We've got a buyer for a drone soccer machine, a rental firm that sends sets out to schools and sports halls. It's the 400 mm class: a radio-controlled quadcopter fixed inside an open ball. Their league's checking hoop is 410 mm inside and has to pass over everything that sticks out. Ready to fly, the ball must weigh no more than 1,000 g, and no opening in it may be larger than 150 cm². The team colour has to be visible from every side and easy to switch. A set lasts three minutes and should run on one charge. Thrust should be at least four times the weight, or players will call it slow.

Renters don't look after things. It'll fall 2 m onto a hall floor, any way up, and people will push on the cage with 100 N, which mustn't bring it into the blades. The firm's crew should be able to swap a battery in a minute with the cage closed, and replace a broken bit of cage in the hall in ten minutes with hand tools. Their chargers are for 14.8 V packs with XT60 plugs, so stay with those.

Plan on 1,500 a year, at no more than €250 each for parts and assembly. We're a small model-aircraft maker. Our moulding press takes nothing wider than 250 mm, and I can pay for six moulds at most. Two people will put these together at a bench.

## Design

**What the ball has to survive**

At 1 kg, a 2 m fall brings 1 × 9.81 × 2 = 20 J. Stopped in 25 mm, that is 2,000 / 25 = 80 g, and I size the frame for it. On its side the ball has less to give: the ribs' insides are 195 mm from its centre and the ring's edge 192 mm, so they meet after 3 mm at most. The stop there is harder; it must be worked out, and the frame sized for it, before release. The other loads are a rotor's full thrust of 13 N, a hand's push of 100 N and a tight XT60 pulled with 45 N.

**Dividing a 400 mm ball**

The sphere has 4π × 20² = 5,027 cm². The press and the opening limit sort out the options:

| Cage | Result |
|---|---|
| Two half shells | 400 mm wide, against 250 mm; one crack scraps half a cage |
| Twenty three-legged pieces | twelve openings of up to 5,027 / 12 = 419 cm² |
| Twelve five-legged stars | twenty openings of up to 5,027 / 20 = 251 cm² |
| Twelve stars, each with a five-sided ring | twelve openings of 93 cm² and twenty six-sided ones of about 142 cm² |

I take the last. All twelve guards come from one mould and span about 220 mm.

Where two legs meet, each end has a 12.5 mm tongue that enters a slot in the other, so the joint carries bending. A 4.8 mm cable tie runs over both legs and through an eye at each root. There are 30 joints. Screws would need inserts or nuts at each, and a renter's crew can cut a tie with pliers. The guards are glass-filled nylon in an impact-modified grade, because the cage takes a hit by bending.

**Hanging four arms in a five-sided cage**

The cage repeats every 72° and the arms every 90°, so arms bolted straight to the cage could not all be alike. A carbon ring between them solves this. Five clips hang it from the top ribs of the five lower guards. Pairs of holes every 18° suit both divisions, so four equal segments make the ring.

Cut as one plate, ring and arms would take a 376 mm square, 1,414 cm² of sheet, for about 220 cm² of parts. Separate pieces nest closely, need no mould and are replaced singly. The €250 decides that.

The arms lie on the ring and the deck, whose tops are 36 mm below the ball's centre. This puts the blades about 10 mm below centre, where the ball is nearly at its widest.

**Frame strength and mass**

The frame is carbon and epoxy sheet of at least 450 MPa in bending. Aluminium would turn roughly 175 g into 175 × 2.7 / 1.55 = 305 g and break the mass limit.

In an 80 g hit, each arm root carries a quarter of the 330 g in the middle, 65 N, and each motor with its propeller adds 30 N. With the arm held at the ring's bolts, the moment at the 42 mm root bolt is 95 × 140.8 − 30 × 68 = 11,300 N·mm. The arm is 12 × 5 mm with a 3.2 mm hole, so 11,300 / (8.8 × 5² / 6) = 308 MPa, without help from the plates. The 2 mm deck below and top plate above clamp the roots.

**Rotors that fit**

A 127 mm propeller on a 220 mm motor diagonal leaves over 28 mm between tips and about 19 mm to the pads inside the cage. A 152 mm one would leave about 6 mm to the pads. A 102 mm one needs 25 % more hover power, since power goes with 1/diameter.

| Each rotor | Needed | Available |
|---|---|---|
| Hover, 2.45 N | 22 W in the air, about 0.03 N·m | 0.078 N·m rated |
| Four times the weight, 9.8 N | 177 W in the air | 0.155 N·m × 2,273 rad/s = 352 W at 21,700 rpm |
| Full thrust, 13 N | 270 W in the air | 0.155 N·m × 2,618 rad/s = 406 W at 25,000 rpm, enough if the propeller is 67 % efficient |

The 2306 motors are bought. At 2,450 rpm/V they give 3.9 mN·m per ampere, so the peak takes 40 A, and each speed controller channel bears 45 A in a burst. The propellers sit directly on the bells, each on two ball bearings.

**Battery, boards and leads**

Hover takes 4 × 22 W / 0.5 / 14.8 V = 12 A. A 1,800 mAh pack used to 80 % allows 28.8 A on average over three minutes.

The pack hangs under the deck on a rubber pad, in two straps. In a hit it pushes with 0.195 kg × 785 m/s² = 153 N, more than I want to trust to straps, so a bracket stops it at each end. Downward and sideways the straps still hold it alone: their strength has to be worked out, and further stops added if it falls short. The same bracket, turned over, carries the XT60 at the tail. One mould serves three places.

Speed controller, flight controller and light board stand in a stack on a 30.5 mm square, the first two on silicone grommets. Motor leads lie on the arms. The lights' leads run under the two rear arms and are tied so that no free span can reach a blade. A white hoop under the arms carries 48 LEDs; a separate light fills the gap at the tail.

From straight above, the hoop's LEDs are edge-on. Six more of the same size therefore face up on the light board, which is 38 mm wide and in full view through the top guard's 105 mm opening. Strip and tail light draw 1.09 A and these six 0.13 A, together 1.22 A, which a 1.1 A supply couldn't give, so the lights have one of 1.5 A. A switch on the transmitter changes the colour: at the bench, the flight controller is set up to pass it on to the light board's colour switches. The tail light has only two cores and can't change, so its LEDs are white; from behind, the colour shows in the strip's nearest LEDs, 25 mm to either side of its middle.

**Pieces**

| Piece, per ball | Material | Process | What it asks of the shape |
|---|---|---|---|
| Guard, 12 | PA6-GF30 | injection moulding | 0.75° draft, hollow ribs, joint without a slide |
| Clip, 5; bracket, 3 | PA6 | injection moulding | 0.5° draft, one slide each |
| Propeller, 2 of each hand | PC | injection moulding | drafted hub and bore |
| Ring segment, 4; arm, 4; deck; top plate | carbon and epoxy sheet | routing | flat, rounded inside corners |
| Hoop and its splice | white PC strip | cut flat, rolled | one thickness |
| Grip pad | rubber | die cutting | flat |
| Four circuit boards | FR4 | etched, reflowed | |

Motors, pack, plugs, receiver, LED strip, single LEDs, ties and fasteners are bought.

**Putting it together, and into the hall**

1. The arms go over the stack screws standing in the deck, then the top plate and the ring segments.
2. Brackets, plug, motors, boards, hoop and propellers follow.
3. The bottom guard and five lower ones are sprung together and tied. The frame is lowered in and clipped.
4. The upper six guards close the ball.

The pack goes in through the nose guard's 105 mm opening and is plugged in from the tail. To replace a guard, the crew cuts five ties; a lower one also needs its clip unscrewed.

**Check against the brief**

The bumpers, a frame sized for them and for the harder stop on the side, the fuse, the LEDs that must face down and the smaller pack called for here aren't in the model below yet, and all of them hold up its release.

| Target | Verdict |
|---|---|
| 410 mm hoop | met: 404 mm at most over ties and clips |
| 1,000 g | missed once the changes are in: I aim at 950 g, but the present sum, leads included, is 990 to 1,000 g, and the bumpers, LEDs and fuse take it over. A smaller pack must bring it back under, and still last a set and give four times the weight |
| Openings to 150 cm² | five-sided: met, 93 cm²; six-sided: about 142 cm² seen square on, to be measured |
| Thrust four times weight | to be tested: 4 × 13 / 9.81 = 5.3 expected with the present pack, for two seconds at a time; the smaller one may give less |
| Three-minute set | to be tested in play, with the smaller pack |
| 100 N push | to be tested: I expect up to 10 mm of movement, with 19 mm to the blades |
| 2 m fall, any way up | missed on five spots; elsewhere to be tested, once the harder stop on the side and the pack's straps are worked out |
| Battery in a minute, cage piece in ten | to be tested |
| Colour from every side | met round the sides and from above; missed from straight below, where the hoop's LEDs are edge-on and the deck and pack hide the light board's. More LEDs must face down: their place, and leads that can't reach a blade, have still to be worked out, and the supply has 1.5 − 1.22 = 0.28 A left for them. Easy switching: met, by a switch on the transmitter |
| 14.8 V, XT60 | met: four cells, 4 × 3.7 = 14.8 V, with an XT60; the smaller pack must keep both |
| 250 mm press, six moulds | met: 220 mm, five moulds, six with the bumpers |
| €250 | not costed, and must be before release; one guard mould, the shared bracket and the routed frame serve it. That two people can build 1,500 a year isn't shown either: the hours per ball have to be worked out |

The five spots are where the ring crosses a six-sided opening. Its lower edge is 192 mm from the ball's centre, while a flat floor across the surrounding legs stops at about 189 mm. The carbon lands first, and I expect that even 1 m could crack a segment. Drawn in 5 mm, the ring would clear the floor only until the cage flexed, and would stand under 10 mm outside the blade tips when the ball hits a wall. I keep it wide and make the segment replaceable. In each of the five openings a soft moulded bumper, bolted to the ring's spare pair of holes, must meet the floor first. It can stand out only 10 mm without widening the ball, which means a stop of at least 2,000 / 10 = 200 g if the ring doesn't give, so the ring, arms and pack's stops must be sized for that and tested from 2 m.

The main battery line has no fuse; pulling the XT60 is the only hard isolation. After a crash, a short there could start a fire: a fuse beside the plug must cut it, with a rating still to be worked out that bears two seconds of full thrust. It can't cut a short in the pack's own leads, so the crew must look these over after a crash and set aside any pack with a damaged one.

design.py (build123d, millimetres) builds the pieces and their assembly, and ends with product, the parts list, where each made piece names the folder of its shop programs. Its other words: bodies: what moves as one, the first standing still; joins: how the copies of a body hold; joints: a tree, each at 0 in the pose drawn; flexible: thin and springy; cables: drawn only; order: each copy with the way it comes from, and how far; show: about six seconds of the product at work; in_place: wound, tied or threaded where it sits; yearly: how many are made in a year; spec: the ratings, loads, sizes and flows of such a product; drives: what moves each axis; balances: it walks, flies, swims or balances. Part 1 of 2:

FILE: design.py
"""Caged ball drone for drone soccer, 400 mm class: a carbon quadcopter hung in twelve tied guards."""

from functools import cache
from math import atan, cos, degrees, hypot, radians, sin, sqrt, tan

from build123d import *


# ---- Cage. A guard's own axis is z, and its origin is the ball's centre.
BALL_R = 200
CENTRE_Z = 192.6  # the ball rests on the ring of its bottom guard
OPENING, OPENING_R = 52.7, 40  # five-sided opening: centre to side, corner radius
RIB_W, RIB_T, RIB_EDGE = 5.4, 5, 1.1  # width, depth, radius of the outer edges
RIB_WALL, RIB_FLOOR = 1.2, 1.6  # the ribs are channels, open to the inside
CHANNEL_END_R, CHANNEL_FLOOR_R = 1.8, 0.6  # the channels' inside corners
LEG_W, LEG_BLANK = 6.6, 115
CHANNEL_END, SOLID_SPAN = 88.5, 33  # the legs' ends are solid, and so is each side from pad to pad, where the ring bends most
FORK_R, FORK_W = 58, 4.9  # each leg forks into the ring round a triangular eye
EYE_BASE, EYE_TOP, EYE_R = 4.6, 76, 0.8
PAD_AT, PAD_D, PAD_H = (15.5, 58.5), 17, 2.5  # pads inside the forks
PIP_FROM_END, PIP_D, PIP_H = (13.5, 21), 3, 0.7  # two ejector pips inside each leg
BOSS_D = 4.4  # the upper pip stands on a boss in the channel, from which a rib props the tie's seat
# Each leg ends in a tongue and a slot, side by side under the tie. Lengths are from the joint, depths from the outside
TONGUE_L, TONGUE_W, TONGUE_RAMP, TONGUE_LEAD, TONGUE_PLAY, TONGUE_DRAFT = 12.5, 1.8, 7, 0.4, 0.1, 1
NOSE_AT, NOSE_DEPTHS = 10, (1.9, 3.5)  # the tongue has the leg's whole depth at its root, and tapers to a nose
SLOT_FLOOR, SHUT_OFF = (3, 9.5), 3  # the floor's two ends; the roof begins behind it, along the mould's pull and so many degrees more
GUARD_DRAFT, GUARD_Z = 0.75, (155, 198)
GATE_ANGLE, GATE_PAD_D = 54, 2  # a flat for the gate, level with the crest of a side that no clip grips
LEG_ANGLE = degrees(atan(2)) / 2  # from a guard's axis to the end of its leg
RIB_Z = sqrt(BALL_R**2 - (OPENING + RIB_W / 2) ** 2)  # the ribs have their nominal width at this height
CAGE_TIE_W, CAGE_TIE_T, CAGE_TIE_HEAD = 4.8, 1.3, (6, 7.9, 6.5)

# ---- Carbon frame. Heights are from the floor; angles run anticlockwise from +x; the tail is at -y.
FRAME_Z = CENTRE_Z - 36  # top of the ring and the deck, underside of the arms
LAMINATE = "3K twill carbon fibre and epoxy, 0/90/45, 450 MPa and 45 GPa at least in bending"  # ring, arms, deck and top plate
BOLT_HOLE = 3.2  # M3 clearance
RING_R, RING_T, RING_W, RING_PAD_W = 188, 3.5, 9.5, 12.5
RING_GAP, RING_BLEND = 0.2, 3
RING_BOLT_R, RING_BOLT_ANGLE = 183, 2.5  # each pair of bolts lies this far to either side
RING_SEATS = (-36, -18, 0, 18, 36)  # four equal segments suit five clips
RING_PADS = ((-45, -31), (-23.5, -12.5), (-5, 5), (12.5, 23.5), (31, 45))
RING_BOLT_X, RING_BOLT_Y = RING_BOLT_R * cos(radians(RING_BOLT_ANGLE)), RING_BOLT_R * sin(radians(RING_BOLT_ANGLE))
ARM_ANGLES = (-45, 45, 135, 225)
ARM_W, ARM_T, ARM_END_W, ARM_SEAT_D, ARM_BLEND = 12, 5, 26, 26, 3
ARM_ROOT_GAP = 0.3  # the mitred roots meet under the top plate
ROOT_BOLT_R = 42
PLATE_T, LOBE_R, LOBE_W, PLATE_BLEND = 2, 48, 14, 3
DECK_W, DECK_TAIL, DECK_NOSE, SPINE_W = 52, 26, 61, 36  # a narrower spine runs on to the brackets
TOP_PLATE_W, TOP_PLATE_HOLE = 38, 16  # lightening hole
STRAP_SLOT_W, STRAP_SLOT_L, TIE_SLOT = 3, (23.5, 18), (2.5, 4)  # the middle strap's slots also take the deck ties
ARM_Z, DECK_Z, RING_Z = FRAME_Z + ARM_T, FRAME_Z - PLATE_T, FRAME_Z - RING_T
CLIP_ANGLES = tuple(18 + 72 * k for k in range(5))
CLIP_L, CLIP_T, CLIP_IN_R, CLIP_DRAFT, CLIP_CORNER = 25, 1.6, 178, 0.5, 3
CLIP_GRIP = 0.15  # each jaw stands this far into the rib

# ---- Drives: 2306 outrunners with four M3 on a 16 mm cross and an M5 shaft.
MOTOR_R = 110
MOTOR_D, MOTOR_H, MOTOR_STUD, MOTOR_SEAT = 29, 18.3, 14.5, 11
MOTOR_BASE_D, MOTOR_BASE_T, MOTOR_BOLT_R, MOTOR_RELIEF = 24.9, 3.5, 8, 7
STATOR_D, STATOR_T, STATOR_Z, TEETH, MAGNETS, AIR_GAP = 23, 6, 6.6, 12, 14, 0.25
TOOTH_W = 1.8  # laminations of 0.2, eight turns a tooth, in delta
MOTOR_TUBE_D, MOTOR_TUBE_H, MOTOR_SHAFT = 11, 14.5, 4
BEARING_D, BEARING_T, BEARING_Z = 9, 4, (1.5, 10.5)  # two 684 ball bearings
BELL_Z, BELL_WALL, MAGNET_T = 4, 0.4, 1  # a steel ring fills the room between the N42SH magnets and the bell's aluminium skirt
PROP_HUB_D, PROP_HUB_H, PROP_BORE, PROP_DRAFT = 13, 7, 5.1, 1  # 5 inch propeller on an M5 shaft
PROP_LAND = 2.8  # the top of the bore centres it, and the rest is drafted
BLADE_ROOT, BLEND_END, BLADE_TIP, BLADE_Z, BLADE_CAMBER = 4, 12.3, 63.3, 3.1, 0.04
# Evenly from the blend to the tip: trailing edge, leading edge, blade angle, thickness, thickness at the edges.
BLADE_ROWS = ((-4.4, 4.7, 32, 2.7, 0.9), (-5.4, 5.8, 29.5, 2, 0.7), (-6.5, 6.6, 26, 1.7, 0.6), (-7.3, 7, 23, 1.5, 0.6),
              (-7.4, 6.6, 20.5, 1.4, 0.6), (-6.9, 5.4, 18.5, 1.3, 0.6), (-5.9, 3.1, 16.5, 1.2, 0.6), (-4.4, -1.2, 15, 1.1, 0.6))
# The blend flares the blade into the hub, at both edges and nearly to the hub's whole height: it doubles the section.
BLEND_ROWS = ((-4.9, 4.9, 9, 6.2, 2.9), (-4.3, 4.3, 15, 5.4, 2.3), (-4.1, 4.2, 23, 4, 1.6), (-4.2, 4.4, 29, 3.1, 1.1), BLADE_ROWS[0])
BLADE_ANGLES = (-28, 55, 19, -2)
PROP_Z = ARM_Z + MOTOR_H

# ---- Board stack, on the standard 30.5 mm square.
STACK, BOARD_T, BOARD_CORNER = 30.5, 1.6, 3
ESC_W, FC_W, LIGHT_W = 46, 38, 38
GROMMET_D, GROMMET_HOLE, GROMMET_FLANGE = 6, 4, 2.3  # the flanges are squeezed from 2.5
SPACER_D, SPACER_L = 6, 3
STANDOFF_L, STANDOFF_STUD, STANDOFF_FLATS, STANDOFF_DEPTH = 5, 6, 5.5, 4
M3_NUT, M3_LOCK_NUT, M5_LOCK_NUT = (3, 5.5, 2.4, 2.4), (3, 5.5, 2.4, 4), (5, 8, 4.7, 6.2)  # thread, flats, hexagon, height
TOP_Z = ARM_Z + PLATE_T
ESC_Z = TOP_Z + M3_NUT[3] + GROMMET_FLANGE
FC_Z = ESC_Z + BOARD_T + 2 * GROMMET_FLANGE + SPACER_L
LIGHT_Z = FC_Z + BOARD_T + GROMMET_FLANGE + STANDOFF_L
STACK_HOLES = tuple((sx * STACK / 2, sy * STACK / 2) for sx, sy in ((1, -1), (1, 1), (-1, 1), (-1, -1)))
PHASE_X, PHASE_PITCH, PHASE_HOLE = 21, 3.9, 1.7  # six motor pads down each side of the speed controller
POWER_PAD_X, POWER_PAD_Y, POWER_HOLE = 5, -20, 3.3
CAPACITOR_PITCH, CAPACITOR_PAD_Y, CAPACITOR_HOLE = 5, -21, 0.9  # the capacitor's legs stand in the two supply pads
SOCKET_PITCH, SOCKET_MOUTH, SOCKET_Z = 1, 0.4, 1.5  # JST SH: pitch, mouth inside the board's edge, leads over its face
LIGHT_SOCKET_X, RECEIVER_SOCKET_X = -4.5, 6
TAIL_PAD_Y, TAIL_PAD_PITCH = -13, 2.5  # the tail light's lead is soldered on its back

# ---- Supply
PACK, PACK_Y, PACK_EDGE = (38, 90, 27), 18.5, 2.5
GRIP, GRIP_Y, GRIP_CORNER = (24, 76, 3), 20, 3
STRAP_W, STRAP_T, STRAP_Y = 16, 1.2, (0, 48)
PLUG_W, PLUG_H, PLUG_L, PLUG_NOSE, PLUG_POLES, PLUG_CAP_L = 16, 8.2, 16, 8, 7.2, 8  # XT60
FLANGE_L, FLANGE_H, FLANGE_T, FLANGE_BOLTS = 34, 16, 2.5, 25  # XT60E-M, the half that is screwed down
PLUG_Y, PLUG_RISE = -70, 12  # where the two halves meet; the pack's half is pulled toward the tail
BALANCE_PLUG, BALANCE_PITCH, BALANCE_RISE = (4.1, 7.8, 13.2), 2.5, 10.5  # JST XH, five ways, tucked under the middle strap
MAIN_D, BALANCE_D = 4, 1.2  # the main leads are 12 AWG, the balance lead's cores 24 AWG
CAPACITOR_D, CAPACITOR_L, CAPACITOR_Y, CAPACITOR_TIE_Y = 10, 20, -35, -41.5  # under the main leads
# One bracket carries the plug, and two more under the deck stop the pack at each end
BRACKET_T, BRACKET_FOOT, BRACKET_BOLT, BRACKET_DRAFT, BRACKET_LEAD = 3, 11.5, (11, 7.3), 0.5, 0.3
PACK_PLAY, NOTCH_PLAY = 1, 0.4
PACK_Z, PLUG_Z = DECK_Z - GRIP[2] - PACK[2], FRAME_Z + PLUG_RISE
PACK_TAIL, PACK_NOSE = PACK_Y - PACK[1] / 2, PACK_Y + PACK[1] / 2
PACK_CAP_Y = PLUG_Y - (PLUG_L - PLUG_NOSE) - PLUG_CAP_L
EAR_R = (FLANGE_L - FLANGE_BOLTS) / 2
BRACKETS = ((PLUG_Y + FLANGE_T, 1), (PACK_TAIL - PACK_PLAY, -1), (PACK_NOSE + PACK_PLAY, 1))  # each one's face, and the way its foot points
BRACKET_HOLES = tuple((side * BRACKET_BOLT[0], y + foot * BRACKET_BOLT[1]) for y, foot in BRACKETS for side in (-1, 1))

# ---- Lights
HOOP_R, HOOP_T, HOOP_H = 132.3, 1, 10  # outer face
HOOP_SEAM, HOOP_GAP, SPLICE_ANGLE = 151.2, 0.3, 12
STRIP_T, STRIP_LEDS, LED_PITCH, LED_W, LED_H = 0.3, 48, 7.2, 5, 1.6  # 5050 LEDs, 60 a metre; pitch in degrees
BOARD_LEDS = tuple((x, y) for x in (-8, 0, 8) for y in (-5, 5))  # on top of the light board, seen through the top guard's opening
TAIL_D, TAIL_TIE_X, TAIL_SLOT = 35, 6.5, (4, 1.6)
TIE_W, TIE_T, TIE_HEAD, TIE_WINDOW = 2.5, 1, (5, 4.7, 3.6), (2.4, 2.8)  # the pawl stands in the head's window
LEAD_D, CORE_D, LEAD_TIE_R = 1.8, 0.8, 72  # motor leads are 20 AWG, the ribbons' cores 28 AWG
RESISTOR, RESISTOR_OFFSET = (0.55, 1.25, 3), 2.1  # none, one and two in turn between the LEDs
RIBBON_W = 5 * CORE_D  # the strip's lead, the wider of the two
DECK_TIE_Y = -9.4  # each light's lead is tied under the deck's edge, straight below its socket
LIGHT_FEED = 3.5  # and is gripped again by a rear arm's tie, this far beside the hanger
STRIP_TIE_ANGLES = (234, 255.6, 261.4)  # these hold the tail light's lead along the hoop
DECK_RAIL = ((PACK[0] + STRAP_T + STRAP_SLOT_W) / 2, DECK_W / 2)  # between the strap's slot and the deck's edge
SPLICE_TIE_ANGLES = (HOOP_SEAM - LED_PITCH / 2, HOOP_SEAM + LED_PITCH / 2)
HOOP_Z = FRAME_Z - 2 * TIE_T - HOOP_H  # it hangs under two linked ties
HOOP_MID_R = HOOP_R + (STRIP_T - HOOP_T) / 2

# ---- Radio. The receiver is tied inside the hoop's nose, and its aerial hangs upright, 50 clear of carbon and pack
RECEIVER, AERIAL_L = (18, 11, 4), 31
RECEIVER_Y = sqrt((HOOP_R - HOOP_T) ** 2 - (RECEIVER[0] / 2) ** 2)
NOSE_TIE_W, NOSE_TIE_Y = 14, 60.5  # holds the receiver's lead down on the deck

UP = (Align.CENTER, Align.CENTER, Align.MIN)
DOWN = (Align.CENTER, Align.CENTER, Align.MAX)


def carbon_stock(thickness):
    return f"carbon sheet {thickness:g} thick: {LAMINATE}. Routed like phenolic laminate, but never made of it"


def polar(r, angle):
    return r * cos(radians(angle)), r * sin(radians(angle))


def outline(*corners):
    with BuildSketch() as section:
        Polygon(*corners, align=None)
    return section.sketch


def rectangle(left, right, bottom, top):
    return outline((left, bottom), (right, bottom), (right, top), (left, top))


def sector(inner, outer, start, end):
    """A piece of a flat ring, between two angles."""
    with BuildSketch() as plan:
        with BuildLine():
            out = CenterArc((0, 0), outer, start, end - start)
            within = CenterArc((0, 0), inner, start, end - start)
            Line(out @ 0, within @ 0)
            Line(out @ 1, within @ 1)
        make_face()
    return plan.sketch


# ---------------------------------------------------------------- cage
def guard_outline(inset):
    with BuildSketch() as plan:
        RegularPolygon(OPENING + RIB_W - inset, 5, major_radius=False, rotation=90)
        with PolarLocations(0, 5):
            Rectangle(LEG_W - 2 * inset, LEG_BLANK, align=(Align.CENTER, Align.MIN))
        fillet([v for v in plan.vertices() if hypot(v.X, v.Y) < EYE_TOP], FORK_R + inset)
    return plan.sketch


def guard_opening(inset):
    with BuildSketch() as plan:
        RegularPolygon(OPENING + inset, 5, major_radius=False, rotation=90)
        fillet(plan.vertices(), OPENING_R + inset)
    return plan.sketch


def guard_eye(inset):
    fork_x = LEG_W / 2 + FORK_R
    fork_y = (OPENING + RIB_W + FORK_R - fork_x * sin(radians(36))) / cos(radians(36))
    with BuildSketch() as plan:
        with Locations((0, EYE_TOP + inset)):
            Rectangle(44, 28, align=(Align.CENTER, Align.MAX))
        with Locations((fork_x, fork_y), (-fork_x, fork_y)):
            Circle(FORK_R + FORK_W - inset, mode=Mode.SUBTRACT)
        with Locations((0, (OPENING - OPENING_R) / cos(radians(36)))):
            Circle(OPENING_R + EYE_BASE - inset, mode=Mode.SUBTRACT)
        add(plan.faces().sort_by(Axis.Y)[-1], mode=Mode.REPLACE)
        fillet(plan.vertices(), EYE_R + inset)
    return plan.sketch


def draft_at(z):
    return (RIB_Z - z) * tan(radians(GUARD_DRAFT))


def guard_ribs(inset, lean):
    """Ring, forks and legs as one drafted prism: lean 1 narrows toward the ball's centre, -1 away from it."""
    def drafted(plan):
        return Solid.make_loft([(Pos(0, 0, z) * plan(inset + lean * draft_at(z))).wire() for z in GUARD_Z], ruled=True)

    eye = drafted(guard_eye)
    return drafted(guard_outline).cut(drafted(guard_opening), *[eye.rotate(Axis.Z, 72 * k) for k in range(5)])


def ball(radius):
    return Solid.make_sphere(radius, Plane((0, 0, 0), x_dir=(0, 0, -1), z_dir=(1, 0, 0)))


def leg_joint():
    """What is cut from the five legs: all beyond each end but its tongue, the slot from outside, and the pocket behind it from inside.
    The ends butt. Each tongue lies on the floor of the other leg's slot, which carries a push from outside across the joint,
    and its nose lies under the pocket's roof, which carries a bend the other way."""
    side = Plane((0, 0, 0), x_dir=Vector(0, 1, 0).rotate(Axis.X, -LEG_ANGLE), z_dir=(1, 0, 0))  # x along the leg from the joint, y the radius
    high, inner, low = BALL_R + 0.5, BALL_R - RIB_T, BALL_R - RIB_T - 1
    outside = Plane(side.y_dir * high, x_dir=(1, 0, 0), z_dir=side.y_dir)
    top, bottom = (BALL_R - depth for depth in NOSE_DEPTHS)
    roof, floor = top + TONGUE_PLAY / 2, bottom - TONGUE_PLAY / 2
    mouth = (-SLOT_FLOOR[0], floor - (bottom - inner) * (1 - SLOT_FLOOR[0] / TONGUE_RAMP))
    floor_end, pocket_end = (-SLOT_FLOOR[1], floor), (-TONGUE_L, floor)
    lean = lambda start, r, more=SHUT_OFF: (start[0] - (r - start[1]) * tan(radians(LEG_ANGLE + more)), r)

    def band(profile, plan, taper):
        return extrude(side * outline(*profile), amount=LEG_W, both=True) & extrude(outside * plan, amount=-2 * RIB_T, taper=taper)

    left, right, tip = TONGUE_PLAY, TONGUE_PLAY + TONGUE_W, TONGUE_L - TONGUE_LEAD
    tongue = band(((0, inner), (TONGUE_RAMP, bottom), (tip, bottom), (TONGUE_L, bottom + TONGUE_LEAD), (TONGUE_L, top - TONGUE_LEAD), (tip, top),
                   (NOSE_AT, top), (TONGUE_RAMP - 1, high), (0, high)), rectangle(left, right, -1, 2 * TONGUE_L), TONGUE_DRAFT)
    lane = rectangle(-right - TONGUE_PLAY, 0, -2 * TONGUE_L, 1)
    slot = band(((0, high), (0, low), lean(mouth, low), mouth, (-TONGUE_RAMP, floor), floor_end, lean(floor_end, high)), lane, TONGUE_DRAFT)
    pocket = band((lean(floor_end, low), lean(floor_end, roof), lean(pocket_end, roof, -SHUT_OFF), lean(pocket_end, low, -SHUT_OFF)), lane, -TONGUE_DRAFT)
    with BuildPart() as beyond:
        with BuildSketch(outside):
            Rectangle(18, 25, align=(Align.CENTER, Align.MIN))
        extrude(amount=-2 * RIB_T)
        add(tongue, mode=Mode.SUBTRACT)
    return [[cut.rotate(Axis.Z, 72 * k) for k in range(5)] for cut in (beyond.part, slot, pocket)]


@cache
def make_guard():
    inner = BALL_R - RIB_T
    pad_ways = [Vector(side * PAD_AT[0], PAD_AT[1], sqrt(inner**2 - hypot(*PAD_AT) ** 2)).rotate(Axis.Z, 72 * k) / inner
                for k in range(5) for side in (1, -1)]
    pads = [Solid.make_cone(PAD_D / 4, PAD_D * 3 / 4, 2 * PAD_H, Plane(way * (inner - PAD_H), z_dir=way)) for way in pad_ways]
    pip_ways = [Vector(0, 0, 1).rotate(Axis.X, degrees(s / inner) - LEG_ANGLE).rotate(Axis.Z, 72 * k) for k in range(5) for s in PIP_FROM_END]
    pips = [Solid.make_cone(PIP_D / 2 - PIP_H / 2, PIP_D / 2 + 1.5 * PIP_H, 2 * PIP_H, Plane(way * (inner - PIP_H), z_dir=way)) for way in pip_ways]
    reach = Solid.make_cone(CHANNEL_END + 1, CHANNEL_END - 1, 50, Plane.XY.offset(GUARD_Z[0] - 1))
    boss_y = inner * pip_ways[1].Y
    with BuildPart() as solid:
        with BuildSketch(Plane.XY.offset(BALL_R)):
            with PolarLocations(OPENING + RIB_W / 2, 5, -90):
                Rectangle(2 * RIB_W, SOLID_SPAN)
            with PolarLocations(boss_y, 5, 90):
                Rectangle(boss_y - EYE_TOP + 1, RIB_WALL + 2 * draft_at(GUARD_Z[0]), align=(Align.MAX, Align.CENTER))
        extrude(amount=GUARD_Z[0] - BALL_R, taper=GUARD_DRAFT)
        with PolarLocations(boss_y, 5, 90):
            with Locations((0, 0, GUARD_Z[0])):
                Cone(BOSS_D / 2 - draft_at(GUARD_Z[0]) / 2, BOSS_D / 2 + draft_at(GUARD_Z[0]) / 2, RIB_Z - GUARD_Z[0], align=UP)
    with BuildPart() as channel:
        add(((guard_ribs(RIB_WALL, -1) & reach & ball(BALL_R - RIB_FLOOR)) - solid.part).solids().sort_by(Axis.Y)[-1])
        upright = channel.edges().filter_by(lambda e: abs(e.tangent_at(0.5).Z) > 0.95).sort_by(Axis.X)
        fillet([*upright[:2], *upright[-2:], *upright.sort_by(Axis.Y)[-2:]], CHANNEL_END_R)
        fillet(channel.faces().filter_by(GeomType.SPHERE).edges(), CHANNEL_FLOOR_R)
    beyond, slots, pockets = leg_joint()
    with BuildPart() as guard:
        add(guard_ribs(0, 1))
        add(ball(BALL_R), mode=Mode.INTERSECT)
        outside = guard.faces().filter_by(GeomType.SPHERE)
        fillet([e for e in outside.edges() if min(hypot(v.X, v.Y) for v in e.vertices()) < LEG_BLANK - 5], RIB_EDGE)
        with PolarLocations(0, 5):
            add(channel.part, mode=Mode.SUBTRACT)
        add(ball(inner).cut(*pads, *pips), mode=Mode.SUBTRACT)
        for cuts in (beyond, slots, pockets):
            add(cuts, mode=Mode.SUBTRACT)
        with BuildSketch(Plane.XY.offset(CENTRE_Z)):
            with PolarLocations(OPENING + RIB_EDGE, 1, GATE_ANGLE):
                Circle(GATE_PAD_D / 2)
        extrude(amount=-RIB_EDGE, taper=-GUARD_DRAFT)
    return guard.part


def make_cage_tie():
    """Drawn tight over two butted legs and through their eyes. z points out through the joint, and the head is at -y."""
    def on_eye(radius, side):
        y = EYE_TOP + draft_at(sqrt(radius**2 - EYE_TOP**2))
        point = Vector(y, sqrt(radius**2 - y**2)).rotate(Axis.Z, LEG_ANGLE)
        return Vector(-side * point.X, point.Y)

    inner = BALL_R - RIB_T
    with BuildSketch() as legs:
        with BuildLine():
            ThreePointArc(on_eye(BALL_R, -1), (0, BALL_R), on_eye(BALL_R, 1))
            Polyline(on_eye(BALL_R, 1), on_eye(inner, 1), on_eye(inner - 3, -1), on_eye(BALL_R, -1))
        make_face()
        fillet(legs.vertices().sort_by(Axis.Y)[-2:], RIB_EDGE)
    seat = on_eye(inner - 0.1, -1)
    with BuildPart() as tie:
        with BuildSketch(Plane.YZ):
            add(legs.sketch)
            offset(amount=CAGE_TIE_T)
            add(legs.sketch, mode=Mode.SUBTRACT)
        extrude(amount=CAGE_TIE_W / 2, both=True)
        length, width, height = CAGE_TIE_HEAD
        with BuildSketch(Plane((0, seat.X, seat.Y), x_dir=(1, 0, 0), z_dir=(0, -seat.X, -seat.Y))):
            RectangleRounded(width, length, 1)
        extrude(amount=height)
    return tie.part


def clip_section(thinner):
    """Across the clip: x is the radius from the ball's upright axis, y the height over the ring's top."""
    def on_rib(across, radius):
        along, tilt = sqrt(radius**2 - across**2), radians(90 - 2 * LEG_ANGLE)
        return along * cos(tilt) + across * sin(tilt), across * cos(tilt) - along * sin(tilt) + CENTRE_Z - FRAME_Z

    low, high, within = OPENING + CLIP_GRIP, OPENING + RIB_W - CLIP_GRIP, BALL_R - RIB_T - 0.55
    instep = on_rib(low, BALL_R - 0.6 * RIB_T)
    with BuildSketch() as room:
        Polygon((CLIP_IN_R - 5, -RING_T), (RING_R + 1.5, -RING_T), instep, on_rib(low, BALL_R), on_rib(high, BALL_R), on_rib(high, within),
                (on_rib(low, within)[0], 0), (CLIP_IN_R - 5, 0), align=None)
        fillet(room.vertices().sort_by_distance((*instep, 0))[0], CLIP_T + 0.4)
        fillet(room.vertices().sort_by(Axis.X)[-2:], RIB_EDGE)
        fillet(room.vertices().sort_by(Axis.Y)[-1], 0.3)
        fillet(room.vertices().filter_by_position(Axis.Y, -0.01, 0.01).sort_by(Axis.X)[-1], CLIP_T + 0.5)
        fillet(room.vertices().filter_by_position(Axis.X, RING_R, RING_R + 2).sort_by(Axis.Y)[0], 1)
    with BuildSketch() as section:
        add(room.sketch)
        offset(amount=CLIP_T - thinner)
        add(offset(room.sketch, thinner, mode=Mode.PRIVATE) if thinner else room.sketch, mode=Mode.SUBTRACT)
        with Locations((CLIP_IN_R, 0)):
            Rectangle(20, 20, align=(Align.MAX, Align.CENTER), mode=Mode.SUBTRACT)
    return section.sketch


@cache
def make_clip():
    with BuildPart() as clip:
        loft([clip_section(0), Pos(0, 0, CLIP_L / 2) * clip_section(CLIP_L / 2 * tan(radians(CLIP_DRAFT)))], ruled=True)
        mirror(about=Plane.XY)
        with BuildSketch(Plane.XZ):
            with Locations((CLIP_IN_R + 0.3, 0)):
                RectangleRounded(60, CLIP_L + 0.4, CLIP_CORNER, align=(Align.MIN, Align.CENTER))
        extrude(amount=10, both=True, mode=Mode.INTERSECT)
        with BuildSketch(Plane.XZ):
            with Locations((RING_BOLT_X, RING_BOLT_Y), (RING_BOLT_X, -RING_BOLT_Y)):
                Circle(BOLT_HOLE / 2)
        extrude(amount=10, both=True, mode=Mode.SUBTRACT)
    return clip.part


# ---------------------------------------------------------------- frame
def ring_holes():
    angles = [seat + side * RING_BOLT_ANGLE for seat in RING_SEATS for side in (-1, 1)]
    return [polar(RING_BOLT_R, a) for a in (-45 + RING_BOLT_ANGLE, *angles, 45 - RING_BOLT_ANGLE)]


def make_ring_segment():
    half = 45 - degrees(RING_GAP / 2 / RING_R)
    ramp = 1.2  # degrees over which the ring widens into a pad
    with BuildPart() as segment:
        with BuildSketch() as plan:
            with BuildLine():
                rim = CenterArc((0, 0), RING_R, -half, 2 * half)
                last = rim @ 0
                for start, end in RING_PADS:
                    start, end = max(start, -half), min(end, half)
                    pad = CenterArc((0, 0), RING_R - RING_PAD_W, start, end - start)
                    if start > -half:
                        waist = CenterArc((0, 0), RING_R - RING_W, before + ramp, start - before - 2 * ramp)
                        Line(last, waist @ 0)
                        last = waist @ 1
                    Line(last, pad @ 0)
                    last, before = pad @ 1, end
                Line(last, rim @ 1)
            make_face()
            fillet([v for v in plan.vertices() if abs(v.Y) < v.X - 1], RING_BLEND)
        extrude(amount=RING_T)
        with Locations(*ring_holes()):
            Hole(BOLT_HOLE / 2)
    return segment.part


def motor_holes():
    return [(MOTOR_R + x, y) for x, y in (polar(MOTOR_BOLT_R, 45 + 90 * k) for k in range(4))]


def arm_holes():
    return [(hypot(*STACK_HOLES[0]), 0), (ROOT_BOLT_R, 0), *motor_holes(), (RING_BOLT_X, RING_BOLT_Y), (RING_BOLT_X, -RING_BOLT_Y)]


def make_arm():
    end = RING_R - RING_PAD_W
    with BuildPart() as arm:
        with BuildSketch() as plan:
            root = ARM_ROOT_GAP + ARM_W / 2
            Polygon((ARM_ROOT_GAP, 0), (root, -ARM_W / 2), (end, -ARM_W / 2), (end, -ARM_END_W / 2), (RING_R, -ARM_END_W / 2),
                    (RING_R, ARM_END_W / 2), (end, ARM_END_W / 2), (end, ARM_W / 2), (root, ARM_W / 2), align=None)
            with Locations((MOTOR_R, 0)):
                Circle(ARM_SEAT_D / 2)
            fillet(plan.vertices().filter_by_position(Axis.X, MOTOR_R - ARM_SEAT_D, MOTOR_R + ARM_SEAT_D), 4 * ARM_BLEND)
            fillet([v for v in plan.vertices() if v.X > end - 1 or v.X < root + 1], ARM_BLEND)
        extrude(amount=ARM_T)
        with Locations(*arm_holes()):
            Hole(BOLT_HOLE / 2)
        with Locations((MOTOR_R, 0)):
            Hole(MOTOR_RELIEF / 2)
    return arm.part


def plate_holes():
    return [*STACK_HOLES, *(polar(ROOT_BOLT_R, a) for a in ARM_ANGLES)]


def plate_plan(*rectangles):
    """Rectangles, each by its width, tail and nose, with a lobe along each arm."""
    with BuildSketch() as plan:
        for width, tail, nose in rectangles:
            with Locations((0, (nose - tail) / 2)):
                Rectangle(width, tail + nose)
        for angle in ARM_ANGLES[:2]:
            SlotOverall(2 * LOBE_R, LOBE_W, rotation=angle)
        on_sides = lambda v: any(min(abs(abs(v.X) - width / 2), abs(v.Y + tail), abs(v.Y - nose)) < 0.01 for width, tail, nose in rectangles)
        fillet([v for v in plan.vertices() if on_sides(v)], PLATE_BLEND)
    return plan.sketch


def make_deck():
    tie_slots = [(side * (width + TIE_T) / 2, y) for width, y in ((CAPACITOR_D, CAPACITOR_TIE_Y), (NOSE_TIE_W, NOSE_TIE_Y)) for side in (-1, 1)]
    with BuildPart() as deck:
        with BuildSketch():
            add(plate_plan((DECK_W, DECK_TAIL, DECK_NOSE), (SPINE_W, -BRACKETS[0][0], BRACKETS[-1][0] + BRACKET_FOOT)))
            for y, length in zip(STRAP_Y, STRAP_SLOT_L):
                with Locations(*[(side * (PACK[0] + STRAP_T) / 2, y) for side in (-1, 1)]):
                    RectangleRounded(STRAP_SLOT_W, length, 1.2, mode=Mode.SUBTRACT)
            with Locations(*tie_slots):
                RectangleRounded(*TIE_SLOT, 1.1, mode=Mode.SUBTRACT)
        extrude(amount=PLATE_T)
        with Locations(*plate_holes(), *BRACKET_HOLES):
            Hole(BOLT_HOLE / 2)
    return deck.part


def make_top_plate():
    with BuildPart() as plate:
        extrude(plate_plan((TOP_PLATE_W, TOP_PLATE_W / 2, TOP_PLATE_W / 2)), amount=PLATE_T)
        with Locations(*plate_holes()):
            Hole(BOLT_HOLE / 2)
        Hole(TOP_PLATE_HOLE / 2)
    return plate.part


# ---------------------------------------------------------------- drives
def make_motor_base():
    with BuildPart() as base:
        with BuildSketch():
            Circle(MOTOR_BASE_D / 2)
            with PolarLocations(MOTOR_BASE_D / 2, 4, 45):
                Circle(MOTOR_BASE_D * 0.17, mode=Mode.SUBTRACT)
        extrude(amount=MOTOR_BASE_T)
        fillet(base.edges().filter_by(Axis.Z), 0.5)
        Cylinder(MOTOR_TUBE_D / 2, MOTOR_TUBE_H, align=UP)
        with PolarLocations(MOTOR_BOLT_R, 4):
            Hole(3 / 2)
        Cylinder(BEARING_D / 2, BEARING_Z[0] + BEARING_T, align=UP, mode=Mode.SUBTRACT)
        with Locations((0, 0, BEARING_Z[1])):
            Cylinder(BEARING_D / 2, BEARING_T, align=UP, mode=Mode.SUBTRACT)
        Hole(BEARING_D / 2 - 0.7)
    return base.part


def make_motor_bearing():
    with BuildPart() as bearing:
        Cylinder(BEARING_D / 2, BEARING_T, align=UP)
        Hole(MOTOR_SHAFT / 2 + 0.02)
    return bearing.part


@cache
def make_motor_stator():
    with BuildPart() as stator:
        with BuildSketch(Plane.XY.offset(STATOR_Z)):
            Circle(STATOR_D / 2)
            Circle(STATOR_D / 2 - 0.8, mode=Mode.SUBTRACT)
            with PolarLocations(STATOR_D / 2, TEETH, 180 / TEETH):
                Rectangle(3, 1.2, mode=Mode.SUBTRACT)
            with PolarLocations(0, TEETH):
                Rectangle(STATOR_D / 2 - 0.4, TOOTH_W, align=(Align.MIN, Align.CENTER))
            Circle(MOTOR_TUBE_D / 2 + 1.1)
            Circle(MOTOR_TUBE_D / 2, mode=Mode.SUBTRACT)
        extrude(amount=STATOR_T)
    return stator.part


def make_motor_winding():
    """Twelve coils on the stator's teeth, and the ring of links under them."""
    root = MOTOR_TUBE_D / 2 + 1.2
    with BuildPart() as winding:
        with BuildSketch(Plane.YZ.offset(root)):
            with Locations((0, STATOR_Z + STATOR_T / 2)):
                RectangleRounded(3.3, STATOR_T + 3.2, 1.4)
                Rectangle(TOOTH_W, STATOR_T, mode=Mode.SUBTRACT)
        coil = extrude(amount=3.7, mode=Mode.PRIVATE)
        with PolarLocations(0, TEETH):
            add(coil)
        with BuildSketch(Plane.XY.offset(STATOR_Z - 2)):
            Circle(root + 1.5)
            Circle(root + 0.5, mode=Mode.SUBTRACT)
        extrude(amount=1)
    return winding.part


def make_motor_magnets():
    """Fourteen magnets in their steel ring."""
    bore = STATOR_D / 2 + AIR_GAP
    with BuildPart() as magnets:
        with BuildSketch(Plane.XY.offset(STATOR_Z - 0.5)):
            Circle(MOTOR_D / 2 - BELL_WALL)
            Circle(bore, mode=Mode.SUBTRACT)
            with PolarLocations(bore, MAGNETS):
                Rectangle(2 * MAGNET_T, 1, mode=Mode.SUBTRACT)
        extrude(amount=STATOR_T + 1)
    return magnets.part


def make_motor_bell():
    top = MOTOR_H - 1
    with BuildPart() as bell:
        with BuildSketch(Plane.XZ):
            Polygon((0, 0.3), (3, 0.3), (3, BEARING_Z[0] - 0.1), (MOTOR_SHAFT / 2, BEARING_Z[0] - 0.1), (MOTOR_SHAFT / 2, MOTOR_TUBE_H + 0.1),
                    (3, MOTOR_TUBE_H + 0.1), (3, top - 1.5), (MOTOR_D / 2 - BELL_WALL, top - 1.5), (MOTOR_D / 2 - BELL_WALL, BELL_Z),
                    (MOTOR_D / 2, BELL_Z), (MOTOR_D / 2, top - 1), (MOTOR_D / 2 - 1, top), (MOTOR_SEAT / 2, top), (MOTOR_SEAT / 2, MOTOR_H),
                    (2.5, MOTOR_H), (2.5, MOTOR_H + MOTOR_STUD - 0.5), (2, MOTOR_H + MOTOR_STUD), (0, MOTOR_H + MOTOR_STUD), align=None)
        revolve(axis=Axis.Z)
        with BuildSketch() as window:
            add(sector(MOTOR_SEAT / 2 + 1, MOTOR_D / 2 - 2, -28, 28))
            fillet(window.vertices(), 1.5)
        air = extrude(amount=MOTOR_H, mode=Mode.PRIVATE)
        with PolarLocations(0, 5):
            add(air, mode=Mode.SUBTRACT)
    return bell.part


def blade_stations():
    """The blend's rows and the blade's, each row with its radius in front."""
    return [[(start + k * (end - start) / (len(rows) - 1), *row) for k, row in enumerate(rows)]
            for rows, start, end in ((BLEND_ROWS, BLADE_ROOT, BLEND_END), (BLADE_ROWS, BLEND_END, BLADE_TIP))]


def blade_point(station, along, lift, hand):
    """A point of a blade's section: along runs from -1 (trailing edge) to 1, lift from -1 (face) to 1 (back)."""
    x, trailing, leading, angle, thickness, edge = station
    half, belly = (leading - trailing) / 2, 1 - along**2
    z = BLADE_Z + along * half * tan(radians(angle)) + 2 * half * BLADE_CAMBER * belly
    return Vector(x, hand * (trailing + half * (1 + along)), z + lift * (edge + (thickness - edge) * belly) / 2)


def blade_section(station, hand):
    back, face = ([blade_point(station, along, lift, hand) for along in (-1, 0, 1)] for lift in (1, -1))
    return Wire([Edge.make_three_point_arc(*back), Edge.make_line(back[2], face[2]), Edge.make_three_point_arc(*face[::-1]), Edge.make_line(face[0], back[0])])


def propeller(hand):
    """hand 1 turns anticlockwise, seen from above."""
    blend, span = (Solid.make_loft([blade_section(station, hand) for station in stations]) for stations in blade_stations())
    blade = blend.fuse(span)
    lean = PROP_HUB_H / 2 * tan(radians(PROP_DRAFT))
    with BuildPart() as prop:
        with BuildSketch(Plane.XZ):
            hub, bore = PROP_HUB_D / 2, PROP_BORE / 2
            Polygon((bore + lean + 0.3, 0), (hub - lean, 0), (hub, PROP_HUB_H / 2), (hub - lean, PROP_HUB_H), (bore, PROP_HUB_H),
                    (bore, PROP_HUB_H - PROP_LAND), (bore + lean, 0.3), align=None)
        revolve(axis=Axis.Z)
        with PolarLocations(0, 3):
            add(blade)
    return prop.part


def make_propeller_ccw():
    return propeller(1)


def make_propeller_cw():
    return propeller(-1)


# ---------------------------------------------------------------- boards
def stack_board(width, hole):
    with BuildPart() as board:
        with BuildSketch():
            RectangleRounded(width, width, BOARD_CORNER)
        extrude(amount=BOARD_T)
        with Locations(*STACK_HOLES):
            Hole(hole / 2)
    return board.part


def make_speed_controller():
    with BuildPart() as board:
        add(stack_board(ESC_W, GROMMET_HOLE))
        with GridLocations(2 * PHASE_X, PHASE_PITCH, 2, 6):
            Hole(PHASE_HOLE / 2)
        with Locations((-POWER_PAD_X, POWER_PAD_Y), (POWER_PAD_X, POWER_PAD_Y)):
            Hole(POWER_HOLE / 2)
        with Locations((-CAPACITOR_PITCH / 2, CAPACITOR_PAD_Y), (CAPACITOR_PITCH / 2, CAPACITOR_PAD_Y)):
            Hole(CAPACITOR_HOLE / 2)
    return board.part


def make_flight_controller():
    return stack_board(FC_W, GROMMET_HOLE)


def make_light_board():
    return stack_board(LIGHT_W, BOLT_HOLE)


def make_board_led():
    with BuildPart() as led:
        Box(LED_W, LED_W, LED_H, align=UP)
        with Locations((0, 0, LED_H + 2.4)):
            Sphere(3.3, mode=Mode.SUBTRACT)  # the lens's cup
    return led.part


def tail_slots():
    return [(sx * TAIL_TIE_X, sy * (HOOP_H + TAIL_SLOT[1]) / 2) for sx in (-1, 1) for sy in (-1, 1)]


def make_tail_light():
    with BuildPart() as board:
        with BuildSketch():
            Circle(TAIL_D / 2)
            with Locations(*tail_slots()):
                SlotOverall(*TAIL_SLOT, mode=Mode.SUBTRACT)
        extrude(amount=BOARD_T)
    return board.part


def make_grommet():
    with BuildPart() as grommet:
        Cylinder(GROMMET_HOLE / 2, BOARD_T, align=UP)
        with Locations((0, 0, -GROMMET_FLANGE), (0, 0, BOARD_T)):
            Cylinder(GROMMET_D / 2, GROMMET_FLANGE, align=UP)
        chamfer(grommet.edges().group_by(Axis.Z)[0] + grommet.edges().group_by(Axis.Z)[-1], 0.4)
        Hole(3.05 / 2)
    return grommet.part


def make_receiver():
    with BuildPart() as receiver:
        Box(*RECEIVER, align=UP)
        fillet(receiver.edges().filter_by(Axis.Y), 1)
        with Locations(Location((4, RECEIVER[1] / 2, RECEIVER[2] - 1.2), (-90, 0, 0))):
            Cylinder(0.6, AERIAL_L, align=UP)
    return receiver.part


# ---------------------------------------------------------------- supply
def make_pack():
    with BuildPart() as pack:
        Box(*PACK, align=UP)
        fillet(pack.edges().filter_by(Axis.Y), PACK_EDGE)
        chamfer(pack.edges().group_by(Axis.Y)[0] + pack.edges().group_by(Axis.Y)[-1], 0.8)
    return pack.part


def make_grip_pad():
    with BuildPart() as pad:
        with BuildSketch():
            RectangleRounded(GRIP[0], GRIP[1], GRIP_CORNER)
        extrude(amount=GRIP[2])
    return pad.part


def strap(top, tucked=False):
    """A hook-and-loop strap round the pack, through the deck and over the plate whose top lies at that height."""
    with BuildSketch() as room:
        Rectangle(PACK[0], top - PACK_Z, align=(Align.CENTER, Align.MIN))
        fillet(room.vertices().group_by(Axis.Y)[0], PACK_EDGE)
        if tucked:
            side, (thick, _, high) = PACK[0] / 2, BALANCE_PLUG
            Polygon((side - PACK_EDGE / 2, PACK_EDGE / 4), (side + thick, BALANCE_RISE - high / 2), (side + thick, BALANCE_RISE + high / 2),
                    (side, PACK[2]), align=None)
    with BuildPart() as band:
        with BuildSketch(Plane.XZ):
            add(room.sketch)
            offset(amount=STRAP_T)
            with Locations((0, -STRAP_T)):
                Rectangle(PACK[0] - 2 * PACK_EDGE, STRAP_T, align=(Align.CENTER, Align.MAX))  # the lapped end
            add(room.sketch, mode=Mode.SUBTRACT)
        extrude(amount=STRAP_W / 2, both=True)
    return band.part


def make_balance_plug():
    with BuildPart() as plug:
        Box(*BALANCE_PLUG, align=(Align.MIN, Align.CENTER, Align.CENTER))
        with BuildSketch(Plane.XZ.offset(-BALANCE_PLUG[1] / 2)):
            with Locations((BALANCE_PLUG[0] / 2, 0)):
                with GridLocations(0, BALANCE_PITCH, 1, 5):
                    Rectangle(1, 1)
        extrude(amount=BALANCE_PLUG[1] / 2, mode=Mode.SUBTRACT)
    return plug.part


def make_bracket():
    """An angle that hangs from z = 0, its face at y = 0 and its foot toward +y. The notch takes the plug's body, or the pack's leads."""
    height, floor = PLUG_RISE + EAR_R, PLUG_RISE - PLUG_H / 2 - NOTCH_PLAY
    half, notch, slope = FLANGE_L / 2, PLUG_W / 2 + NOTCH_PLAY, tan(radians(BRACKET_DRAFT))
    back = lambda depth: (BRACKET_T + (PLUG_RISE - EAR_R - depth) * slope, -depth)
    with BuildPart() as bracket:
        with BuildSketch(Plane.YZ) as angle:
            Polygon((0, 0), (0, -height), back(height), back(BRACKET_T), (BRACKET_FOOT - BRACKET_T * slope, -BRACKET_T), (BRACKET_FOOT, 0), align=None)
            fillet(angle.vertices().sort_by_distance((*back(BRACKET_T), 0))[0], 1)
        extrude(amount=half, both=True)
        with BuildSketch(Plane.XZ) as face:
            Polygon((0, 0), (0, -floor), (notch, -floor), (notch + (height - floor) * slope, -height), (half - height * slope, -height), (half, 0), align=None)
            fillet(face.vertices().group_by(Axis.Y)[0].sort_by(Axis.X)[-1], EAR_R - 0.5)
            fillet(face.vertices().filter_by_position(Axis.X, notch - 0.5, notch + 0.5), 1)
            mirror(about=Plane.YZ)
            with Locations((-FLANGE_BOLTS / 2, -PLUG_RISE), (FLANGE_BOLTS / 2, -PLUG_RISE)):
                Circle(BOLT_HOLE / 2, mode=Mode.SUBTRACT)
        extrude(amount=-BRACKET_FOOT, mode=Mode.INTERSECT)
        with Locations((-BRACKET_BOLT[0], BRACKET_BOLT[1]), BRACKET_BOLT):
            CounterSinkHole(BOLT_HOLE / 2, BOLT_HOLE / 2 + BRACKET_LEAD, counter_sink_angle=90)
    return bracket.part


def plug_section(inset):
    """The keyed outline of an XT60, lying flat; it faces the tail. Its bevelled side, at +x, is minus."""
    with BuildSketch() as section:
        Rectangle(PLUG_W - 2 * inset, PLUG_H - 2 * inset)
        chamfer(section.vertices().group_by(Axis.X)[-1], 2.6 - 0.6 * inset)
    return Plane.XZ * section.sketch


def plug_pins(length):
    with BuildPart() as pins:
        with BuildSketch(Plane.XZ):
            with GridLocations(PLUG_POLES, 0, 2, 1):
                Circle(1.75)
        extrude(amount=-length)
    return pins.part


def make_plug():
    with BuildPart() as plug:
        with BuildSketch(Plane.XZ) as flange:
            Polygon((-FLANGE_L / 2, -EAR_R / 2), (-PLUG_W / 2, -FLANGE_H / 2), (PLUG_W / 2, -FLANGE_H / 2), (FLANGE_L / 2, -EAR_R / 2),
                    (FLANGE_L / 2, EAR_R / 2), (PLUG_W / 2, FLANGE_H / 2), (-PLUG_W / 2, FLANGE_H / 2), (-FLANGE_L / 2, EAR_R / 2), align=None)
            fillet(flange.vertices(), EAR_R - 1)
            with GridLocations(FLANGE_BOLTS, 0, 2, 1):
                Circle(BOLT_HOLE / 2, mode=Mode.SUBTRACT)
        extrude(amount=-FLANGE_T)
        extrude(plug_section(0), amount=-PLUG_L)
        extrude(plug_section(0.9), amount=-PLUG_NOSE, mode=Mode.SUBTRACT)
        add(plug_pins(PLUG_NOSE + 1))
    return plug.part


def make_plug_cap():
    """Covers the solder cups; two grooves run round it for the fingers."""
    with BuildPart() as cap:
        extrude(plug_section(0), amount=-PLUG_CAP_L)
        for y in (PLUG_CAP_L / 4, PLUG_CAP_L * 5 / 8):
            extrude(Pos(0, y, 0) * (plug_section(0) - plug_section(0.4)), amount=-1, mode=Mode.SUBTRACT)
    return cap.part


def make_pack_plug():
    with BuildPart() as plug:
        extrude(plug_section(0), amount=PLUG_L - PLUG_NOSE)
        extrude(plug_section(0.95), amount=0.3 - PLUG_NOSE)
        add(plug_pins(PLUG_NOSE), mode=Mode.SUBTRACT)
    return plug.part


def make_capacitor():
    with BuildPart() as can:
        with Locations(Location((0, 0, CAPACITOR_D / 2), (90, 0, 0))):
            Cylinder(CAPACITOR_D / 2, CAPACITOR_L)
        fillet(can.edges().filter_by(GeomType.CIRCLE), 0.8)
    return can.part


# ---------------------------------------------------------------- lights
def band(outer, thickness, half_angle):
    with BuildPart() as strip:
        extrude(sector(outer - thickness, outer, -half_angle, half_angle), amount=HOOP_H, dir=(0, 0, 1))
    return strip.part


def make_hoop():
    return band(HOOP_R, HOOP_T, 180 - degrees(HOOP_GAP / 2 / HOOP_R))


def make_hoop_splice():
    return band(HOOP_R - HOOP_T, HOOP_T, SPLICE_ANGLE / 2)


def make_led_strip():
    face, first, spread = HOOP_R + STRIP_T, -(STRIP_LEDS - 1) * LED_PITCH / 2, STRIP_LEDS * LED_PITCH
    with BuildPart() as led:
        with Locations((face - 0.1, 0, HOOP_H / 2)):
            Box(LED_H + 0.1, LED_W, LED_W, align=(Align.MIN, Align.CENTER, Align.CENTER))
        with Locations((face + LED_H + 2.4, 0, HOOP_H / 2)):
            Sphere(3.3, mode=Mode.SUBTRACT)  # the lens's cup
    with BuildPart() as strip:
        add(band(face, STRIP_T, spread / 2))
        with PolarLocations(0, STRIP_LEDS, first, spread):
            add(led.part)
        gaps = [k for k in range(-STRIP_LEDS // 2, STRIP_LEDS // 2 + 2) if abs(k) > 1]  # counted from the tail
        with Locations(*[at(180 + k * LED_PITCH, face, side * RESISTOR_OFFSET, HOOP_H / 2) for k in gaps for side in SIDES[:k % 3]]):
            Box(2 * STRIP_T / 3, *RESISTOR[1:], align=(Align.MAX, Align.CENTER, Align.CENTER))
            Box(*RESISTOR, align=(Align.MIN, Align.CENTER, Align.CENTER))
    return strip.part


# ---------------------------------------------------------------- small ties and fasteners
def tie(bundle, head):
    """A 2.5 mm cable tie drawn tight round a bundle's section in XZ, with its head standing at that place."""
    with BuildPart() as loop:
        with BuildSketch(Plane.XZ):
            add(bundle)
            offset(amount=TIE_T)
            add(bundle, mode=Mode.SUBTRACT)
        extrude(amount=TIE_W / 2, both=True)
        with BuildSketch(Plane(head)):
            RectangleRounded(TIE_HEAD[0], TIE_HEAD[1], 1)
        extrude(amount=TIE_HEAD[2])
        with BuildSketch(Plane(head).offset(TIE_HEAD[2])):
            Rectangle(*TIE_WINDOW)
        extrude(amount=TIE_T - TIE_HEAD[2], mode=Mode.SUBTRACT)
    return loop.part


def under(z):
    return Location((0, 0, z), (180, 0, 0))


def behind(x):
    return Location((x, 0, TIE_HEAD[0] / 2), (0, -90, 0))


def make_lead_tie():
    """Holds the motor's leads on top of the arm, and a light's lead under it."""
    w, leads, lights = ARM_W / 2, 1.5 * LEAD_D, RIBBON_W / 2
    return tie(outline((-w, 0), (-lights, -CORE_D), (lights, -CORE_D), (w, 0), (w, ARM_T), (leads, ARM_T + LEAD_D), (-leads, ARM_T + LEAD_D), (-w, ARM_T)),
               under(-CORE_D))


def make_deck_tie():
    w = (DECK_RAIL[1] - DECK_RAIL[0]) / 2
    return tie(rectangle(-w, w, -PLATE_T - CORE_D, 0), Location())


def make_arm_tie():
    return tie(rectangle(-ARM_W / 2, ARM_W / 2, -TIE_T, ARM_T), Location((ARM_W / 2, 0, 1), (0, 90, 0)))


def make_hanger_tie():
    """Round the hoop, and through the tie on the arm above it."""
    w, top = (HOOP_T + STRIP_T) / 2, TIE_W / 2
    return tie(outline((-w, 0), (w, 0), (top, HOOP_H), (top, HOOP_H + TIE_T), (-top, HOOP_H + TIE_T), (-top, HOOP_H)), behind(-top))


def make_strip_tie():
    """Round the hoop and its strip, and the tail light's lead inside the hoop's upper edge."""
    back = -HOOP_T - CORE_D
    return tie(outline((-HOOP_T, 0), (STRIP_T, 0), (STRIP_T, HOOP_H), (back, HOOP_H), (back, HOOP_H - 2 * CORE_D)), under(0))


def make_splice_tie():
    return tie(rectangle(-2 * HOOP_T, STRIP_T, 0, HOOP_H), under(0))

def make_tail_tie():
    """Through the tail light and round the hoop; it also grips the light's lead"""
    back = -HOOP_T - 0.25
    lead_side = [(back - CORE_D, HOOP_H / 2 + s * CORE_D) for s in (1, -1)]
    return tie(outline((back, 0), (BOARD_T, 0), (BOARD_T, HOOP_H), (back, HOOP_H), *lead_side), behind(back - CORE_D))


def make_receiver_tie():
    inside, over = RECEIVER_Y - HOOP_R, (RECEIVER[1] - HOOP_H) / 2
    back = inside - RECEIVER[2]
    return tie(outline((STRIP_T, 0), (STRIP_T, HOOP_H), (inside, HOOP_H + over), (back, HOOP_H + over), (back, -over), (inside, -over)), behind(back))


def make_nose_tie():
    return tie(rectangle(-NOSE_TIE_W / 2, NOSE_TIE_W / 2, -PLATE_T, CORE_D), Location((0, 0, CORE_D)))


def make_capacitor_tie():
    with BuildSketch() as bundle:
        add(rectangle(-CAPACITOR_D / 2, CAPACITOR_D / 2, -PLATE_T, CAPACITOR_D / 2))
        with Locations((0, CAPACITOR_D / 2)):
            Circle(CAPACITOR_D / 2)
    return tie(bundle.sketch, under(-PLATE_T))


def m3_screw(length, head, height):
    with BuildPart() as screw:
        with BuildSketch(Plane.XZ):
            with BuildLine():
                Polyline((0, height), (0, -length), (1.15, -length), (1.5, 0.35 - length), (1.5, 0), (head / 2, 0), (head / 2, 0.25))
                if height < 2:
                    RadiusArc((head / 2, 0.25), (1.3, height), -3)
                    Line((1.3, height), (0, height))
                else:
                    Polyline((head / 2, 0.25), (head / 2, height - 0.3), (head / 2 - 0.3, height), (0, height))
            make_face()
        revolve(axis=Axis.Z)
        with BuildSketch(Plane.XY.offset(height)):
            RegularPolygon(1 if height < 2 else 1.25, 6, major_radius=False)
        extrude(amount=-0.6 * height, mode=Mode.SUBTRACT)
    return screw.part


def make_button_screw(length):
    return m3_screw(length, 5.7, 1.65)


def make_cap_screw(length):
    return m3_screw(length, 5.5, 3)


def make_nut(thread, flats, hexagon, height):
    with BuildPart() as nut:
        with BuildSketch():
            RegularPolygon(flats / 2, 6, major_radius=False)
        extrude(amount=hexagon)
        if height > hexagon:
            Cylinder(flats * 0.47, height, align=UP)
            fillet(nut.edges().group_by(Axis.Z)[-1], thread / 8)
        Hole(thread / 2)
    return nut.part


def make_spacer():
    with BuildPart() as spacer:
        Cylinder(SPACER_D / 2, SPACER_L, align=UP)
        chamfer(spacer.edges().filter_by(GeomType.CIRCLE), 0.2)
        Hole(BOLT_HOLE / 2)
        chamfer(spacer.edges().filter_by(GeomType.CIRCLE).sort_by(SortBy.RADIUS)[:2], 0.15)
    return spacer.part


def make_standoff():
    undercut = 0.75
    with BuildPart() as standoff:
        Cylinder(0.59 * STANDOFF_FLATS, STANDOFF_L, align=UP)
        chamfer(standoff.edges().filter_by(GeomType.CIRCLE), 0.08 * STANDOFF_FLATS)
        with BuildSketch():
            RegularPolygon(STANDOFF_FLATS / 2, 6, major_radius=False, rotation=30)
        extrude(amount=STANDOFF_L, mode=Mode.INTERSECT)
        with Locations((0, 0, STANDOFF_L)):
            Cylinder(3 / 2, STANDOFF_DEPTH, align=DOWN, mode=Mode.SUBTRACT)
        Cylinder(2.35 / 2, undercut, align=DOWN)
        with Locations((0, 0, -undercut)):
            Cylinder(3 / 2, STANDOFF_STUD - undercut, align=DOWN)
        chamfer(standoff.edges().group_by(Axis.Z)[0], 0.3)
    return standoff.part


# ---------------------------------------------------------------- places
def at(angle, x=0, y=0, z=0):
    """A place given along and across the radius at that angle."""
    return Rot(0, 0, angle) * Pos(x, y, z)


def pole(angle, rise):
    return Vector(*polar(cos(radians(rise)), angle), sin(radians(rise)))


def facing(way, toward):
    """At the ball's centre, z along one direction and y toward another."""
    return Plane((0, 0, CENTRE_Z), x_dir=toward.cross(way), z_dir=way).location


FLIP = Rot(180, 0, 0)
# Guards: the bottom one, five lower, five upper, the top one.
POLES = [pole(0, -90), *(pole(a, 2 * LEG_ANGLE - 90) for a in CLIP_ANGLES), *(pole(a + 36, 90 - 2 * LEG_ANGLE) for a in CLIP_ANGLES), pole(0, 90)]
NEIGHBOURS = [(i, j) for j in range(12) for i in range(j) if POLES[i].dot(POLES[j]) > 0.4]
# Each tie's head lies in the guard nearer the upper belt, or within a belt in the one nearer the tail.
HEAD_RANK = [(3, 0), *((2, round(p.Y, 3)) for p in POLES[1:6]), *((0, round(p.Y, 3)) for p in POLES[6:11]), (1, 0)]
TIED = [sorted(pair, key=HEAD_RANK.__getitem__) for pair in NEIGHBOURS]
GUARD_PLACES = [facing(p, next(q for q in POLES if 0.4 < p.dot(q) < 0.5)) for p in POLES]
CAGE_TIE_PLACES = [facing(POLES[i] + POLES[j], POLES[j] - POLES[i]) for i, j in TIED]
MOTOR_PLACES = [at(a, MOTOR_R, 0, ARM_Z) * Rot(0, 0, 45) for a in ARM_ANGLES]
PROP_PLACES = [Pos(*polar(MOTOR_R, a), PROP_Z) * Rot(0, 0, blade) for a, blade in zip(ARM_ANGLES, BLADE_ANGLES)]
BRACKET_PLACES = [Pos(0, BRACKETS[0][0], FRAME_Z) * Rot(0, 180, 0), *(Pos(0, y, DECK_Z) * Rot(0, 0, 90 - 90 * foot) for y, foot in BRACKETS[1:])]
BRACKET_TOPS = [FRAME_Z + BRACKET_T] * 2 + [FRAME_Z] * 4
SIDES = (-1, 1)

if __name__ == "__main__":
    guard, cage_tie, clip = make_guard(), make_cage_tie(), make_clip()
    segment, arm = make_ring_segment(), make_arm()
    base, bearing, stator, winding = make_motor_base(), make_motor_bearing(), make_motor_stator(), make_motor_winding()
    bell, magnets, prop_cw, prop_ccw = make_motor_bell(), make_motor_magnets(), make_propeller_cw(), make_propeller_ccw()
    motor_screw, frame_screw, stack_screw, clip_screw = make_button_screw(8), make_button_screw(14), make_button_screw(30), make_cap_screw(12)
    bracket, bracket_screw, plug_cap = make_bracket(), make_button_screw(10), make_plug_cap()
    plain_nut, lock_nut, prop_nut = make_nut(*M3_NUT), make_nut(*M3_LOCK_NUT), make_nut(*M5_LOCK_NUT)
    grommet, spacer, standoff, board_led = make_grommet(), make_spacer(), make_standoff(), make_board_led()
    lead_tie, deck_tie, arm_tie, hanger_tie = make_lead_tie(), make_deck_tie(), make_arm_tie(), make_hanger_tie()
    strip_tie, splice_tie, tail_tie = make_strip_tie(), make_splice_tie(), make_tail_tie()
    assembly = Compound(children=[
        Pos(0, 0, DECK_Z) * make_deck(),  # Deck-1
        *[at(a, z=FRAME_Z) * arm for a in ARM_ANGLES],  # Arm
        Pos(0, 0, ARM_Z) * make_top_plate(),  # Top plate-1
        *[at(a + 45, z=RING_Z) * segment for a in ARM_ANGLES],  # Ring segment
        *[at(a, ROOT_BOLT_R, 0, TOP_Z) * frame_screw for a in ARM_ANGLES],  # Root screw
        *[at(a, ROOT_BOLT_R, 0, DECK_Z) * FLIP * lock_nut for a in ARM_ANGLES],  # Root nut
        *[at(a, RING_BOLT_X, s * RING_BOLT_Y, ARM_Z) * frame_screw for a in ARM_ANGLES for s in SIDES],  # Ring screw
        *[at(a, RING_BOLT_X, s * RING_BOLT_Y, RING_Z) * FLIP * lock_nut for a in ARM_ANGLES for s in SIDES],  # Ring nut
        *[place * base for place in MOTOR_PLACES],  # Motor base
        *[place * Pos(0, 0, BEARING_Z[0]) * bearing for place in MOTOR_PLACES],  # Motor lower bearing
        *[place * Pos(0, 0, BEARING_Z[1]) * bearing for place in MOTOR_PLACES],  # Motor upper bearing
        *[place * stator for place in MOTOR_PLACES],  # Motor stator
        *[place * winding for place in MOTOR_PLACES],  # Motor winding
        *[place * bell for place in MOTOR_PLACES],  # Motor bell
        *[place * magnets for place in MOTOR_PLACES],  # Motor magnets
        *[at(a, x, y, FRAME_Z) * FLIP * motor_screw for a in ARM_ANGLES for x, y in motor_holes()],  # Motor screw
        *[place * prop_cw for place in PROP_PLACES[0::2]],  # Propeller CW
        *[place * prop_ccw for place in PROP_PLACES[1::2]],  # Propeller CCW
        *[place * Pos(0, 0, PROP_HUB_H) * prop_nut for place in PROP_PLACES],  # Propeller nut
        *[Pos(x, y, DECK_Z) * FLIP * stack_screw for x, y in STACK_HOLES],  # Stack screw
        *[Pos(x, y, TOP_Z) * plain_nut for x, y in STACK_HOLES],  # Stack nut
        Pos(0, 0, ESC_Z) * make_speed_controller(),  # Speed controller-1
        Pos(0, 0, FC_Z) * make_flight_controller(),  # Flight controller-1
        Pos(0, 0, LIGHT_Z) * make_light_board(),  # Light board-1
